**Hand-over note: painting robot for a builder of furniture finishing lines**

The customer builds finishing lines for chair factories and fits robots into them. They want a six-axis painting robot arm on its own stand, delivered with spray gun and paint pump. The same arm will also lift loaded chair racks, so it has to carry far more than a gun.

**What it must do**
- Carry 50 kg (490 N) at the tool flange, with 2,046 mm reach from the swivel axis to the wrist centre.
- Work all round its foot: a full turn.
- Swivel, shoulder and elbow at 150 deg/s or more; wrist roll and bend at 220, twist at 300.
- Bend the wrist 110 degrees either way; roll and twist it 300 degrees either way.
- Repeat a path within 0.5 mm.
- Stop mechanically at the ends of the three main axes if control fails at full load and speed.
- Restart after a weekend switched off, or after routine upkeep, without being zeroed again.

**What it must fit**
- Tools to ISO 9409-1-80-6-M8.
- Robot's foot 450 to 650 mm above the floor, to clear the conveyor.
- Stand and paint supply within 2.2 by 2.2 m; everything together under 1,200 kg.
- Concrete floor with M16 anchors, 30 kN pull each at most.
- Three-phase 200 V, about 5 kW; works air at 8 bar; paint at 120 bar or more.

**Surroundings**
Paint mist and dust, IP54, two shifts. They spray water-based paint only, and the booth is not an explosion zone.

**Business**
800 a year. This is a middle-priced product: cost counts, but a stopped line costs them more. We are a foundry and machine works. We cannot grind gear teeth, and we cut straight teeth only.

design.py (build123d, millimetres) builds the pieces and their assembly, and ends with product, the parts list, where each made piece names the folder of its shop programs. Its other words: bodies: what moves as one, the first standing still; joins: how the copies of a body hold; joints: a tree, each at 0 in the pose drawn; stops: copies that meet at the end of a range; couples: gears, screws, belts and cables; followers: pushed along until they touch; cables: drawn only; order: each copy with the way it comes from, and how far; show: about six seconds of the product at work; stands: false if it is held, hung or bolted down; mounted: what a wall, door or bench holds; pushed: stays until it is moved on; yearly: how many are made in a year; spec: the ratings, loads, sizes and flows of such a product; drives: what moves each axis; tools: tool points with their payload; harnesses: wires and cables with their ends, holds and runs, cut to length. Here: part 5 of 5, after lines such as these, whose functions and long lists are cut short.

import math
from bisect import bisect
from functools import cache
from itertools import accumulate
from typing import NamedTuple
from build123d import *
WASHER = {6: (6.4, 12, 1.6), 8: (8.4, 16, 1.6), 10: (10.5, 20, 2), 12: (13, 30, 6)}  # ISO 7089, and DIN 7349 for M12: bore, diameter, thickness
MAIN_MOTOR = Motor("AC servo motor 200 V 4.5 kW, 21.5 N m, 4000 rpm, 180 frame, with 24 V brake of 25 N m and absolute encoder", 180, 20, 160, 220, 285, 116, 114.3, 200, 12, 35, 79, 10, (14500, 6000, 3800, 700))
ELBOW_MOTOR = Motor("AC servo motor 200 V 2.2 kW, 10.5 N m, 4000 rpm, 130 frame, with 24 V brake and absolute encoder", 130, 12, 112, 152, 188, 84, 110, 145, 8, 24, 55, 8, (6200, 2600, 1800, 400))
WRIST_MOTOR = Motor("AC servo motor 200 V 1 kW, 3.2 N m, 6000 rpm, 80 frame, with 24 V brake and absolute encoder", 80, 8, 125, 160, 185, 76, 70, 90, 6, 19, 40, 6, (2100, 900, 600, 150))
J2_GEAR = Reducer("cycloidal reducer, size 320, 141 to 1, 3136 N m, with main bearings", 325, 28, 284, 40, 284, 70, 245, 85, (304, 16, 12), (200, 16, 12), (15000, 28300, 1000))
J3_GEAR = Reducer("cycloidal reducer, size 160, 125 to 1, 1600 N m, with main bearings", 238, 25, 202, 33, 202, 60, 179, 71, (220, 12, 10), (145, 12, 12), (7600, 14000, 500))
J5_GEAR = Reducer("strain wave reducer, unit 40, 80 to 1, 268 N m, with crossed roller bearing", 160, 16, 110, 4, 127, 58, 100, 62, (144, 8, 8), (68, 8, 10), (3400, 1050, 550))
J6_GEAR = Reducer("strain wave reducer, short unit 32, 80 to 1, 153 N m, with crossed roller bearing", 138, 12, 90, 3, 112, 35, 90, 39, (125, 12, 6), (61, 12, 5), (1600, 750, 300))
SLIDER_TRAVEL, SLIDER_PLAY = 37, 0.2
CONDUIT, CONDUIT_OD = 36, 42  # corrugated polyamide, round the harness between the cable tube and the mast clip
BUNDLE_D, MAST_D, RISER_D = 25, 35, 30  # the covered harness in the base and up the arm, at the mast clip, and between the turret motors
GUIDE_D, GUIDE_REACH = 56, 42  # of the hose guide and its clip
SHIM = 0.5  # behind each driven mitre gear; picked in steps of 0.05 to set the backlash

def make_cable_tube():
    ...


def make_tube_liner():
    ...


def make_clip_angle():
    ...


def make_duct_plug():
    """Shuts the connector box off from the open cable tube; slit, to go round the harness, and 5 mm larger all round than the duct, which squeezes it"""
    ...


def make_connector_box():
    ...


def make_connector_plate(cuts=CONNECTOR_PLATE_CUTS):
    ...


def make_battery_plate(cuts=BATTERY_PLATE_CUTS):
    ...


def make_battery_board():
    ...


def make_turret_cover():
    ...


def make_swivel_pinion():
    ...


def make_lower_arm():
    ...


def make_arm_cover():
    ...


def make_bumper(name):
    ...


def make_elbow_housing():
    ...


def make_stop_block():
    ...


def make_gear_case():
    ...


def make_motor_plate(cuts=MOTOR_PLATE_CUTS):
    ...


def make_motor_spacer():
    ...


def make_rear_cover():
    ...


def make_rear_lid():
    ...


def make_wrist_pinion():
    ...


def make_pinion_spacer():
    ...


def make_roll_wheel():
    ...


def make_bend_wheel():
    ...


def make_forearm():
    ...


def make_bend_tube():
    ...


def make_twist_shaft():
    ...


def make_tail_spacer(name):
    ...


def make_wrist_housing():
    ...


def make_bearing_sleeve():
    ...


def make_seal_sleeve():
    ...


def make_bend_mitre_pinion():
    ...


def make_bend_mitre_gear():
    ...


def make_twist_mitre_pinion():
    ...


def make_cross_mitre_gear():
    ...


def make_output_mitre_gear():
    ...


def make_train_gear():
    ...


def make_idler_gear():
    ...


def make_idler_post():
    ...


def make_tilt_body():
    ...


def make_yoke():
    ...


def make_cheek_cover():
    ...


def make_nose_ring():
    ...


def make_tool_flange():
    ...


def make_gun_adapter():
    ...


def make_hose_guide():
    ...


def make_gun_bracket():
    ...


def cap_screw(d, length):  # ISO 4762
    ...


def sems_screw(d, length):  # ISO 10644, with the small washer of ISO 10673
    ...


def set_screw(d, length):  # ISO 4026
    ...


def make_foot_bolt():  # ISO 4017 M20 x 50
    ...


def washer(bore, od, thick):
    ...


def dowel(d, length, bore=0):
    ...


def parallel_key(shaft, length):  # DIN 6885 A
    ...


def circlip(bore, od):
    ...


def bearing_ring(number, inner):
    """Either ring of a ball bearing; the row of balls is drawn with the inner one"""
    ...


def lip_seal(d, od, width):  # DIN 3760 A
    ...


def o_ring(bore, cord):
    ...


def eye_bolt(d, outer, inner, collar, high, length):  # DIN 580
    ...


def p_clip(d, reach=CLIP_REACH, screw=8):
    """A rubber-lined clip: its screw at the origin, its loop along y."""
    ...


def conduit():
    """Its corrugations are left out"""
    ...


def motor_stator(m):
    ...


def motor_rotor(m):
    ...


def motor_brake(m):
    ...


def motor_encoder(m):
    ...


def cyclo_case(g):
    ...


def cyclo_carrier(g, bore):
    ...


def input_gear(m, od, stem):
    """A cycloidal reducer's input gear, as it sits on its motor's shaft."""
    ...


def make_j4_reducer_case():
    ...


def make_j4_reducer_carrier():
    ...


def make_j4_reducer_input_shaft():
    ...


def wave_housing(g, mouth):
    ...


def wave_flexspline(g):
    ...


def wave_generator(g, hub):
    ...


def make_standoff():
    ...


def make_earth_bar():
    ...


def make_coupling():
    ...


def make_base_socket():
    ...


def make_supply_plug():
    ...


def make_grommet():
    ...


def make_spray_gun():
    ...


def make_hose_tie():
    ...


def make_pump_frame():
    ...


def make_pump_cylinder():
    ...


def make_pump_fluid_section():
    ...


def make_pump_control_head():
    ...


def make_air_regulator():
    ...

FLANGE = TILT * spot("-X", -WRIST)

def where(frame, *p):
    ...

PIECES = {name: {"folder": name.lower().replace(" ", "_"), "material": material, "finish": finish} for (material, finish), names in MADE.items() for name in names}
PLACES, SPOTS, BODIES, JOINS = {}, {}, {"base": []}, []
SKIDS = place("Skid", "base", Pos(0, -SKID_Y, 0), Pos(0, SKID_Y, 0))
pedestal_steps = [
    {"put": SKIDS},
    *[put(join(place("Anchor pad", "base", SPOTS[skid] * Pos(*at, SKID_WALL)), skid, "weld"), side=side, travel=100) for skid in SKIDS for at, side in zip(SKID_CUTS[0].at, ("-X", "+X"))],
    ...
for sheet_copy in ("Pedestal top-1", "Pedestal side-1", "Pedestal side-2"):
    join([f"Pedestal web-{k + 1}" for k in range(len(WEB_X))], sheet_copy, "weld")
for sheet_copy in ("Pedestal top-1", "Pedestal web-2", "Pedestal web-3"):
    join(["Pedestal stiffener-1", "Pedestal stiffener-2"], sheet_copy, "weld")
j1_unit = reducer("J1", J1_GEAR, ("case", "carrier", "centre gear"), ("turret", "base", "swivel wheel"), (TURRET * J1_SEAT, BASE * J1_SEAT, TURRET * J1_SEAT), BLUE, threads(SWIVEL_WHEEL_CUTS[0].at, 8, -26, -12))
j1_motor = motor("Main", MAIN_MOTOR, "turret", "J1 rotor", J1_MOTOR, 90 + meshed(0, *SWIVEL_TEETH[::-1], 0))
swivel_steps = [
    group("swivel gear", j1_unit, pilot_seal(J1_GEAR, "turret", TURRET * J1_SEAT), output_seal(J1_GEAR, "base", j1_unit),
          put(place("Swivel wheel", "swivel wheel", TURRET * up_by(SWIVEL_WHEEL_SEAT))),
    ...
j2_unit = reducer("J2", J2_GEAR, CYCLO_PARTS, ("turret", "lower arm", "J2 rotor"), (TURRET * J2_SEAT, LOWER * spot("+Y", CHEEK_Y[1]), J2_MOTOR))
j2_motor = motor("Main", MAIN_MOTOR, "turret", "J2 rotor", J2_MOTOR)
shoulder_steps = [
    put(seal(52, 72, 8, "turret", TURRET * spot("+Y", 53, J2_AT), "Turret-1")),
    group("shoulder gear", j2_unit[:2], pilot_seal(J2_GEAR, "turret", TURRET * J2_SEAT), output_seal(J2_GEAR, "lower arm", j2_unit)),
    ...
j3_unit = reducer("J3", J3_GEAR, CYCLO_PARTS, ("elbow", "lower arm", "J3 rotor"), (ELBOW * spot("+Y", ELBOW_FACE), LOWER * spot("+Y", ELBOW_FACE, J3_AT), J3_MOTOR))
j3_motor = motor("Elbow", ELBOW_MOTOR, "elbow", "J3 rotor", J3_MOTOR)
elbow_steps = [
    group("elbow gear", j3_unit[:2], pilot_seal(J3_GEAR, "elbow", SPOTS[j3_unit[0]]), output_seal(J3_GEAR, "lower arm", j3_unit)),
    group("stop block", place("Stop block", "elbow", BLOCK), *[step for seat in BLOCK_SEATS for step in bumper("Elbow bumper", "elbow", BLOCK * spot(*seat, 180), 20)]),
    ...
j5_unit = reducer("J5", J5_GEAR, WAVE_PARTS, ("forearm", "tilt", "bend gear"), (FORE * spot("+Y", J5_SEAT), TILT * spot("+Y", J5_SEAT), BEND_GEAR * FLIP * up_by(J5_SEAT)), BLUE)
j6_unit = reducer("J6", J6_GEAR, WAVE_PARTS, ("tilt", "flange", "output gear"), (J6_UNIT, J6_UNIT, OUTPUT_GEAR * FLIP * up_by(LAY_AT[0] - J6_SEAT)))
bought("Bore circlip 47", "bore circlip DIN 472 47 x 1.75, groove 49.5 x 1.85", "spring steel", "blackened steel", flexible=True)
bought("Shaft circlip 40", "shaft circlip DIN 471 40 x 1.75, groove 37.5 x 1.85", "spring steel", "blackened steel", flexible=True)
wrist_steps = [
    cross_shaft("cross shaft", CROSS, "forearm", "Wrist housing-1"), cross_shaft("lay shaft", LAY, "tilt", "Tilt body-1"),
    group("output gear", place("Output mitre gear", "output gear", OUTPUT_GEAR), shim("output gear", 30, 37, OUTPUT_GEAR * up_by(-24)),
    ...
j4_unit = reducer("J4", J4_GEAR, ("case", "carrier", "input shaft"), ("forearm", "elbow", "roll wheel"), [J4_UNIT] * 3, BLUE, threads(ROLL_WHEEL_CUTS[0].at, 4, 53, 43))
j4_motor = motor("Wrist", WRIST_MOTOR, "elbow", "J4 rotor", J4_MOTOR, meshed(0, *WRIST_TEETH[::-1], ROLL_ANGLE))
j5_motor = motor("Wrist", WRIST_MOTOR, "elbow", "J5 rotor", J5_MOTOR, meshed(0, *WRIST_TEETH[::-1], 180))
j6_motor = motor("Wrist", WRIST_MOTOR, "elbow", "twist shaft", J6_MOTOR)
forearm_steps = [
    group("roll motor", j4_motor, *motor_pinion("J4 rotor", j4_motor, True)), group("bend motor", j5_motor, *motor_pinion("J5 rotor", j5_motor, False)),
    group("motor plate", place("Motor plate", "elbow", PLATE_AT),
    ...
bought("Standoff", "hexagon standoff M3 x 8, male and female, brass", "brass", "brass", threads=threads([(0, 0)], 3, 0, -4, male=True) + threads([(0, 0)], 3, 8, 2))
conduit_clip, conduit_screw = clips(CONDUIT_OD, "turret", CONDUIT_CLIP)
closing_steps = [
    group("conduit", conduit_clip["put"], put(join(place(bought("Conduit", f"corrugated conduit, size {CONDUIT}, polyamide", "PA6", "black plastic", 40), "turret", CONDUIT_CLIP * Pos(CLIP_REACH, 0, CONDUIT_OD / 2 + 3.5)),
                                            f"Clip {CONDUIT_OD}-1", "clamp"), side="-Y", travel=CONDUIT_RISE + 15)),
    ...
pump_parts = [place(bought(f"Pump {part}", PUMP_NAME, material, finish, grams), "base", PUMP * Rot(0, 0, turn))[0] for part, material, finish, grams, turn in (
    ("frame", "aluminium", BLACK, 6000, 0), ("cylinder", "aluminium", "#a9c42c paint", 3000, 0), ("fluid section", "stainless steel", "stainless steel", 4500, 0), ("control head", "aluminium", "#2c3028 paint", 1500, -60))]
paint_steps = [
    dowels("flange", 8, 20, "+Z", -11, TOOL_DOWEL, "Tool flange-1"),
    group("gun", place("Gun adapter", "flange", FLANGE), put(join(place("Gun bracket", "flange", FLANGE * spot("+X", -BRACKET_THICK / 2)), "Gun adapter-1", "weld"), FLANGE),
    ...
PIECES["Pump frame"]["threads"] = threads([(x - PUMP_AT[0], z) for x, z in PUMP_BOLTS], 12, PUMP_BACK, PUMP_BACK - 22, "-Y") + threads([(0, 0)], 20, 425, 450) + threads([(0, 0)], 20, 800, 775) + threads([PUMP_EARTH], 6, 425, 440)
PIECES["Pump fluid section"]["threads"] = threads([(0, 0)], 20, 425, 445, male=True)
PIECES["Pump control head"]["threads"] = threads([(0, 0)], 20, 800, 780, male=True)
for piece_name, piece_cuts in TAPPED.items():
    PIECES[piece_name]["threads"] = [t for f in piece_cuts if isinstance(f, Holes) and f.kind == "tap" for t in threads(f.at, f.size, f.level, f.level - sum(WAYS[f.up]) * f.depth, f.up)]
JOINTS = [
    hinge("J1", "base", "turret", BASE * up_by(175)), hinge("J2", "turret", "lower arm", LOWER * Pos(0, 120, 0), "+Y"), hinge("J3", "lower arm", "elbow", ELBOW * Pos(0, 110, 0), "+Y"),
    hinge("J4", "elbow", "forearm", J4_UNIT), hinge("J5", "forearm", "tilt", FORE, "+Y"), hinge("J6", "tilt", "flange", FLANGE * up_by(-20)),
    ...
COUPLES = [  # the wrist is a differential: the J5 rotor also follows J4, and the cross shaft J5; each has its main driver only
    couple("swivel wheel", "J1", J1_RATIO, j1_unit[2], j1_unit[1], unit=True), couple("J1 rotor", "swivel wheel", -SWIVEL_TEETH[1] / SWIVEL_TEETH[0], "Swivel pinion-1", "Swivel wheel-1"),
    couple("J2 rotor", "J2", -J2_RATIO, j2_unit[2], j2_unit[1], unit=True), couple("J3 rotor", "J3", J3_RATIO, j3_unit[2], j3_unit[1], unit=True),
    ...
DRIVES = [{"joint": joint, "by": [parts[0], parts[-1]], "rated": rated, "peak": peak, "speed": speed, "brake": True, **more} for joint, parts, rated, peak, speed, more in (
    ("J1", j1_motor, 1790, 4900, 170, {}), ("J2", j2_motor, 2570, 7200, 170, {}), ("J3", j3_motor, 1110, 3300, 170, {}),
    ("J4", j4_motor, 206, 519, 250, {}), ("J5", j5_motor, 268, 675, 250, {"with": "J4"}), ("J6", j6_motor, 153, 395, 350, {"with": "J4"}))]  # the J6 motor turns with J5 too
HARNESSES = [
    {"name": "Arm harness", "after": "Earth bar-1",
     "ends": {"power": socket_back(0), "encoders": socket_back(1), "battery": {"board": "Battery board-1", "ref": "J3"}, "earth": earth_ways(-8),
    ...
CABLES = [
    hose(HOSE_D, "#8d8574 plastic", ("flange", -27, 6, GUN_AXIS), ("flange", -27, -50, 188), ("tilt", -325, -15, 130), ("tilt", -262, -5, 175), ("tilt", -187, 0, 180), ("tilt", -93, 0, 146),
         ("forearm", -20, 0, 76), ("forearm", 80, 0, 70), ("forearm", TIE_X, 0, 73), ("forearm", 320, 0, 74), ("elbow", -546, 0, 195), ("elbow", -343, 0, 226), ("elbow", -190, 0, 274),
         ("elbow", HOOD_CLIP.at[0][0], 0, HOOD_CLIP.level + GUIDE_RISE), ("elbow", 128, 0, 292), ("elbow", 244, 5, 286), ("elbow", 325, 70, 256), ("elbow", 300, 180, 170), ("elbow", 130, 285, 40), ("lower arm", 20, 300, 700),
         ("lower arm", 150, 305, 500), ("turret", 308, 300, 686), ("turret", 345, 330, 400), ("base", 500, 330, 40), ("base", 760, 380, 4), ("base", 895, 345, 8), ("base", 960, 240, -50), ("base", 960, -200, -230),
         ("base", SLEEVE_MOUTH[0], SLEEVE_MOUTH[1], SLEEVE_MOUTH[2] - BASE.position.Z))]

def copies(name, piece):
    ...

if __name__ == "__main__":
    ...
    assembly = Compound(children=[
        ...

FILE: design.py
        *copies("O-ring 70x3", o_ring(70, 3)),  # O-ring 70x3
        *copies("Cable tube", make_cable_tube()),  # Cable tube
        *copies("Screw M5x16", cap_screw(5, 16)),  # Screw M5x16
        *copies("Tube liner", make_tube_liner()),  # Tube liner
        *copies("Duct plug", make_duct_plug()),  # Duct plug
        *copies("Clip angle", make_clip_angle()),  # Clip angle
        *copies("Screw M8x12", cap_screw(8, 12)),  # Screw M8x12
        *copies("Screw M8x16", cap_screw(8, 16)),  # Screw M8x16
        *copies("Foot washer", washer(21, 37, 3)),  # Foot washer
        *copies("Foot bolt", make_foot_bolt()),  # Foot bolt
        *copies("Key 10x56", parallel_key(35, 56)),  # Key 10x56
        *copies("Swivel pinion", make_swivel_pinion()),  # Swivel pinion
        *copies("Bearing 6911 inner ring", bearing_ring("6911", True)),  # Bearing 6911 inner ring
        *copies("Bearing 6911 outer ring", bearing_ring("6911", False)),  # Bearing 6911 outer ring
        *copies("End washer M10", washer(10.5, 40, 3)),  # End washer M10
        *copies("Screw M10x25", cap_screw(10, 25)),  # Screw M10x25
        *copies("Screw M12x40", cap_screw(12, 40)),  # Screw M12x40
        *copies("Eye bolt M16", eye_bolt(16, 63, 35, 35, 62, 27)),  # Eye bolt M16
        *copies("J2 reducer case", cyclo_case(J2_GEAR)),  # J2 reducer case
        *copies("J2 reducer carrier", cyclo_carrier(J2_GEAR, 54)),  # J2 reducer carrier
        *copies("J2 reducer input gear", input_gear(MAIN_MOTOR, 52, 30)),  # J2 reducer input gear
        *copies("Clip 25", p_clip(BUNDLE_D)),  # Clip 25
        *copies("Clip 30", p_clip(RISER_D)),  # Clip 30
        *copies("Clip 35", p_clip(MAST_D)),  # Clip 35
        *copies("Zinc screw M10x12", cap_screw(10, 12)),  # Zinc screw M10x12
        *copies("Zinc screw M6x8", cap_screw(6, 8)),  # Zinc screw M6x8
        *copies("Clip 42", p_clip(CONDUIT_OD)),  # Clip 42
        *copies("Conduit", conduit()),  # Conduit
        *copies("Lip seal 52x72x8", lip_seal(52, 72, 8)),  # Lip seal 52x72x8
        *copies("O-ring 279x3", o_ring(279, 3)),  # O-ring 279x3
        *copies("Screw M12x50", cap_screw(12, 50)),  # Screw M12x50
        *copies("Screw M10x60", cap_screw(10, 60)),  # Screw M10x60
        *copies("Screw M12x35", cap_screw(12, 35)),  # Screw M12x35
        *copies("Front bumper", make_bumper("Front bumper")),  # Front bumper
        *copies("Rear bumper", make_bumper("Rear bumper")),  # Rear bumper
        *copies("Elbow bumper", make_bumper("Elbow bumper")),  # Elbow bumper
        *copies("Stop block", make_stop_block()),  # Stop block
        *copies("Screw M12x120", cap_screw(12, 120)),  # Screw M12x120
        *copies("Lower arm", make_lower_arm()),  # Lower arm
        *copies("Washer M12", washer(*WASHER[12])),  # Washer M12
        *copies("Screw M12x45", cap_screw(12, 45)),  # Screw M12x45
        *copies("Arm cover", make_arm_cover()),  # Arm cover
        *copies("Screw M6x12", cap_screw(6, 12)),  # Screw M6x12
        *copies("Screw M8x20", cap_screw(8, 20)),  # Screw M8x20
        *copies("J3 reducer case", cyclo_case(J3_GEAR)),  # J3 reducer case
        *copies("J3 reducer carrier", cyclo_carrier(J3_GEAR, 40)),  # J3 reducer carrier
        *copies("J3 reducer input gear", input_gear(ELBOW_MOTOR, 38, 24)),  # J3 reducer input gear
        *copies("Elbow motor stator", motor_stator(ELBOW_MOTOR)),  # Elbow motor stator
        *copies("Elbow motor brake", motor_brake(ELBOW_MOTOR)),  # Elbow motor brake
        *copies("Elbow motor encoder", motor_encoder(ELBOW_MOTOR)),  # Elbow motor encoder
        *copies("Elbow motor rotor", motor_rotor(ELBOW_MOTOR)),  # Elbow motor rotor
        *copies("O-ring 197x3", o_ring(197, 3)),  # O-ring 197x3
        *copies("O-ring 90x3", o_ring(90, 3)),  # O-ring 90x3
        *copies("Elbow housing", make_elbow_housing()),  # Elbow housing
        *copies("Lip seal 38x52x7", lip_seal(38, 52, 7)),  # Lip seal 38x52x7
        *copies("Screw M10x45", cap_screw(10, 45)),  # Screw M10x45
        *copies("Grommet", make_grommet()),  # Grommet
        *copies("Dowel 8x32", dowel(8, 32)),  # Dowel 8x32
        *copies("Eye bolt M8", eye_bolt(8, 36, 20, 20, 36, 13)),  # Eye bolt M8
        *copies("Key 8x40", parallel_key(24, 40)),  # Key 8x40
        *copies("Screw M8x60", cap_screw(8, 60)),  # Screw M8x60
        *copies("Screw M8x25", cap_screw(8, 25)),  # Screw M8x25
        *copies("J5 reducer housing", wave_housing(J5_GEAR, 55)),  # J5 reducer housing
        *copies("J5 reducer flexspline", wave_flexspline(J5_GEAR)),  # J5 reducer flexspline
        *copies("J5 reducer wave generator", wave_generator(J5_GEAR, 46)),  # J5 reducer wave generator
        *copies("J6 reducer housing", wave_housing(J6_GEAR, 42)),  # J6 reducer housing
        *copies("J6 reducer flexspline", wave_flexspline(J6_GEAR)),  # J6 reducer flexspline
        *copies("J6 reducer wave generator", wave_generator(J6_GEAR, 35)),  # J6 reducer wave generator
        *copies("Cross mitre gear", make_cross_mitre_gear()),  # Cross mitre gear
        *copies("Shim 25", washer(25.05, 35, SHIM)),  # Shim 25
        *copies("Open bearing 6005 inner ring", bearing_ring("6005", True)),  # Open bearing 6005 inner ring
        *copies("Open bearing 6005 outer ring", bearing_ring("6005", False)),  # Open bearing 6005 outer ring
        *copies("Key 5x16", parallel_key(14, 16)),  # Key 5x16
        *copies("Output mitre gear", make_output_mitre_gear()),  # Output mitre gear
        *copies("Shim 30", washer(30.05, 37, SHIM)),  # Shim 30
        *copies("Open bearing 6906 inner ring", bearing_ring("6906", True)),  # Open bearing 6906 inner ring
        *copies("Open bearing 6906 outer ring", bearing_ring("6906", False)),  # Open bearing 6906 outer ring
        *copies("Output spacer", make_tail_spacer("Output spacer")),  # Output spacer
        *copies("Open bearing 6200 inner ring", bearing_ring("6200", True)),  # Open bearing 6200 inner ring
        *copies("Open bearing 6200 outer ring", bearing_ring("6200", False)),  # Open bearing 6200 outer ring
        *copies("Tilt body", make_tilt_body()),  # Tilt body
        *copies("Bore circlip 47", circlip(41, 49.5)),  # Bore circlip 47
        *copies("End washer M5", washer(5.3, 20, 1.2)),  # End washer M5
        *copies("Screw M5x10", cap_screw(5, 10)),  # Screw M5x10
        *copies("Nose ring", make_nose_ring()),  # Nose ring
        *copies("Screw M6x30", cap_screw(6, 30)),  # Screw M6x30
        *copies("O-ring 40x2", o_ring(40, 2)),  # O-ring 40x2
        *copies("Tool flange", make_tool_flange()),  # Tool flange
        *copies("Set screw M6x6", set_screw(6, 6)),  # Set screw M6x6
        *copies("Dowel 8x30", dowel(8, 30)),  # Dowel 8x30
        *copies("Dowel 4x12", dowel(4, 12)),  # Dowel 4x12
        *copies("Twist shaft", make_twist_shaft()),  # Twist shaft
        *copies("Bearing 6201 inner ring", bearing_ring("6201", True)),  # Bearing 6201 inner ring
        *copies("Bearing 6201 outer ring", bearing_ring("6201", False)),  # Bearing 6201 outer ring
        *copies("Twist mitre pinion", make_twist_mitre_pinion()),  # Twist mitre pinion
        *copies("Spring pin", dowel(4, 18, 2.4)),  # Spring pin
        *copies("Bend tube", make_bend_tube()),  # Bend tube
        *copies("Key 5x20", parallel_key(28, 20)),  # Key 5x20
        *copies("Bearing 6801 inner ring", bearing_ring("6801", True)),  # Bearing 6801 inner ring
        *copies("Bearing 6801 outer ring", bearing_ring("6801", False)),  # Bearing 6801 outer ring
        *copies("Bend mitre pinion", make_bend_mitre_pinion()),  # Bend mitre pinion
        *copies("Bearing 6908 inner ring", bearing_ring("6908", True)),  # Bearing 6908 inner ring
        *copies("Bearing 6908 outer ring", bearing_ring("6908", False)),  # Bearing 6908 outer ring
        *copies("Shaft circlip 40", circlip(37.6, 46)),  # Shaft circlip 40
        *copies("Bend mitre gear", make_bend_mitre_gear()),  # Bend mitre gear
        *copies("Shim 40", washer(40.05, 50, SHIM)),  # Shim 40
        *copies("Open bearing 6908 inner ring", bearing_ring("6908", True)),  # Open bearing 6908 inner ring
        *copies("Open bearing 6908 outer ring", bearing_ring("6908", False)),  # Open bearing 6908 outer ring
        *copies("Bend spacer", make_tail_spacer("Bend spacer")),  # Bend spacer
        *copies("Idler gear", make_idler_gear()),  # Idler gear
        *copies("Bearing 6001 inner ring", bearing_ring("6001", True)),  # Bearing 6001 inner ring
        *copies("Bearing 6001 outer ring", bearing_ring("6001", False)),  # Bearing 6001 outer ring
        *copies("Cheek cover", make_cheek_cover()),  # Cheek cover
        *copies("Idler post", make_idler_post()),  # Idler post
        *copies("Screw M5x30", cap_screw(5, 30)),  # Screw M5x30
        *copies("Wrist housing", make_wrist_housing()),  # Wrist housing
        *copies("Bearing sleeve", make_bearing_sleeve()),  # Bearing sleeve
        *copies("Shim 50", washer(50.05, 61.9, SHIM)),  # Shim 50
        *copies("Seal sleeve", make_seal_sleeve()),  # Seal sleeve
        *copies("Lip seal 65x75x7", lip_seal(65, 75, 7)),  # Lip seal 65x75x7
        *copies("Bearing 6812 inner ring", bearing_ring("6812", True)),  # Bearing 6812 inner ring
        *copies("Bearing 6812 outer ring", bearing_ring("6812", False)),  # Bearing 6812 outer ring
        *copies("Yoke", make_yoke()),  # Yoke
        *copies("Screw M10x20", cap_screw(10, 20)),  # Screw M10x20
        *copies("Screw M10x30", cap_screw(10, 30)),  # Screw M10x30
        *copies("Train gear", make_train_gear()),  # Train gear
        *copies("Screw M4x12", cap_screw(4, 12)),  # Screw M4x12
        *copies("J4 reducer case", make_j4_reducer_case()),  # J4 reducer case
        *copies("J4 reducer carrier", make_j4_reducer_carrier()),  # J4 reducer carrier
        *copies("J4 reducer input shaft", make_j4_reducer_input_shaft()),  # J4 reducer input shaft
        *copies("Wrist motor stator", motor_stator(WRIST_MOTOR)),  # Wrist motor stator
        *copies("Wrist motor brake", motor_brake(WRIST_MOTOR)),  # Wrist motor brake
        *copies("Wrist motor encoder", motor_encoder(WRIST_MOTOR)),  # Wrist motor encoder
        *copies("Wrist motor rotor", motor_rotor(WRIST_MOTOR)),  # Wrist motor rotor
        *copies("Key 6x22", parallel_key(19, 22)),  # Key 6x22
        *copies("Wrist pinion", make_wrist_pinion()),  # Wrist pinion
        *copies("Pinion spacer", make_pinion_spacer()),  # Pinion spacer
        *copies("End washer M6", washer(6.4, 28, 3)),  # End washer M6
        *copies("Motor plate", make_motor_plate()),  # Motor plate
        *copies("Bearing 6906 inner ring", bearing_ring("6906", True)),  # Bearing 6906 inner ring
        *copies("Bearing 6906 outer ring", bearing_ring("6906", False)),  # Bearing 6906 outer ring
        *copies("Screw M6x20", cap_screw(6, 20)),  # Screw M6x20
        *copies("Coupling", make_coupling()),  # Coupling
        *copies("Gear case", make_gear_case()),  # Gear case
        *copies("Lip seal 64x80x8", lip_seal(64, 80, 8)),  # Lip seal 64x80x8
        *copies("Forearm", make_forearm()),  # Forearm
        *copies("Sems screw M6x35", sems_screw(6, 35)),  # Sems screw M6x35
        *copies("Washer M6", washer(*WASHER[6])),  # Washer M6
        *copies("Washer M8", washer(*WASHER[8])),  # Washer M8
        *copies("Washer M10", washer(*WASHER[10])),  # Washer M10
        *copies("Screw M6x25", cap_screw(6, 25)),  # Screw M6x25
        *copies("O-ring 83x2", o_ring(83, 2)),  # O-ring 83x2
        *copies("Roll wheel", make_roll_wheel()),  # Roll wheel
        *copies("Lip seal 32x42x7", lip_seal(32, 42, 7)),  # Lip seal 32x42x7
        *copies("Screw M4x35", cap_screw(4, 35)),  # Screw M4x35
        *copies("Bend wheel", make_bend_wheel()),  # Bend wheel
        *copies("Motor spacer", make_motor_spacer()),  # Motor spacer
        *copies("Screw M6x90", cap_screw(6, 90)),  # Screw M6x90
        *copies("Screw M10x55", cap_screw(10, 55)),  # Screw M10x55
        *copies("Connector box", make_connector_box()),  # Connector box
        *copies("Earth bar", make_earth_bar()),  # Earth bar
        *copies("Connector plate", make_connector_plate()),  # Connector plate
        *copies("Base socket", make_base_socket()),  # Base socket
        *copies("Screw M4x10", cap_screw(4, 10)),  # Screw M4x10
        *copies("Battery plate", make_battery_plate()),  # Battery plate
        *copies("Standoff", make_standoff()),  # Standoff
        *copies("Battery board", make_battery_board()),  # Battery board
        *copies("Screw M3x6", cap_screw(3, 6)),  # Screw M3x6
        *copies("Battery clip", p_clip(26, 24, 5)),  # Battery clip
        *copies("Screw M5x8", cap_screw(5, 8)),  # Screw M5x8
        *copies("Battery", washer(0, 26, 50)),  # Battery
        *copies("Turret cover", make_turret_cover()),  # Turret cover
        *copies("Rear cover", make_rear_cover()),  # Rear cover
        *copies("Screw M6x16", cap_screw(6, 16)),  # Screw M6x16
        *copies("Rear lid", make_rear_lid()),  # Rear lid
        *copies("Supply plug", make_supply_plug()),  # Supply plug
        *copies("Pump frame", make_pump_frame()),  # Pump frame
        *copies("Pump cylinder", make_pump_cylinder()),  # Pump cylinder
        *copies("Pump fluid section", make_pump_fluid_section()),  # Pump fluid section
        *copies("Pump control head", make_pump_control_head()),  # Pump control head
        *copies("Dowel 8x20", dowel(8, 20)),  # Dowel 8x20
        *copies("Gun adapter", make_gun_adapter()),  # Gun adapter
        *copies("Gun bracket", make_gun_bracket()),  # Gun bracket
        *copies("Spray gun", make_spray_gun()),  # Spray gun
        *copies("Clip 56", p_clip(GUIDE_D, GUIDE_REACH)),  # Clip 56
        *copies("Hose guide", make_hose_guide()),  # Hose guide
        *copies("Hose tie", make_hose_tie()),  # Hose tie
        *copies("Air regulator", make_air_regulator()),  # Air regulator
        *copies("Screw M12x30", cap_screw(12, 30)),  # Screw M12x30
    ])

product = {
    "name": "Six-axis painting robot, 50 kg, on its pedestal",
    "yearly": 800,
    "pieces": PIECES,
    "bodies": BODIES,
    "joins": JOINS,
    "joints": JOINTS,  # the ranges are the bare arm's: the pedestal and the hoses leave a program less
    "couples": COUPLES,
    "followers": [{"joint": "stop slider", "between": ["Stop slider-1", "Stop dog-1"], "pushed": True}],
    "stops": [{"joint": "stop slider", "at": at, "between": ["Stop slider-1", f"Stop buffer-{k + 1}"]} for k, at in enumerate((-SLIDER_TRAVEL, SLIDER_TRAVEL))],
    "drives": DRIVES,
    "tools": [{"on": "Tool flange-1", "at": where(FLANGE), "payload_kg": 50}],
    "harnesses": HARNESSES,
    "cables": CABLES,
    "order": pedestal_steps + swivel_steps + shoulder_steps + elbow_steps + wrist_steps + forearm_steps + closing_steps + paint_steps,
    "show": [
        {"move": {"J1": 35, "J2": -30, "J3": 50, "J4": 20, "J5": -25, "J6": 150}, "seconds": 1.6},
        {"move": {"J1": -15, "J2": -30, "J3": 50, "J4": -20, "J5": -25, "J6": 130}, "seconds": 1.0},
        {"move": {"J1": -15, "J2": -55, "J3": 45, "J4": -20, "J5": 10, "J6": 130}, "seconds": 0.7},
        {"move": {"J1": 35, "J2": -55, "J3": 45, "J4": 20, "J5": 10, "J6": 150}, "seconds": 1.0},
        {"move": {"J1": 15, "J2": -50, "J3": 30, "J4": 0, "J5": 110, "J6": 140}, "seconds": 1.0},
        {"move": {"J1": 0, "J2": 0, "J3": 0, "J4": 0, "J5": 0, "J6": 0}, "seconds": 1.4}],
    "spec": {"grams": 550000 + 450000,
             "volts": 200, "watts": 5000, "ip": 54, "loads": [{"on": "Tool flange-1", "newtons": 490}], "mates": [["Tool flange-1", "PCD 80"]]},
    "stands": False,
    "mounted": SKIDS,  # by four M16 anchors, which belong to the floor
}
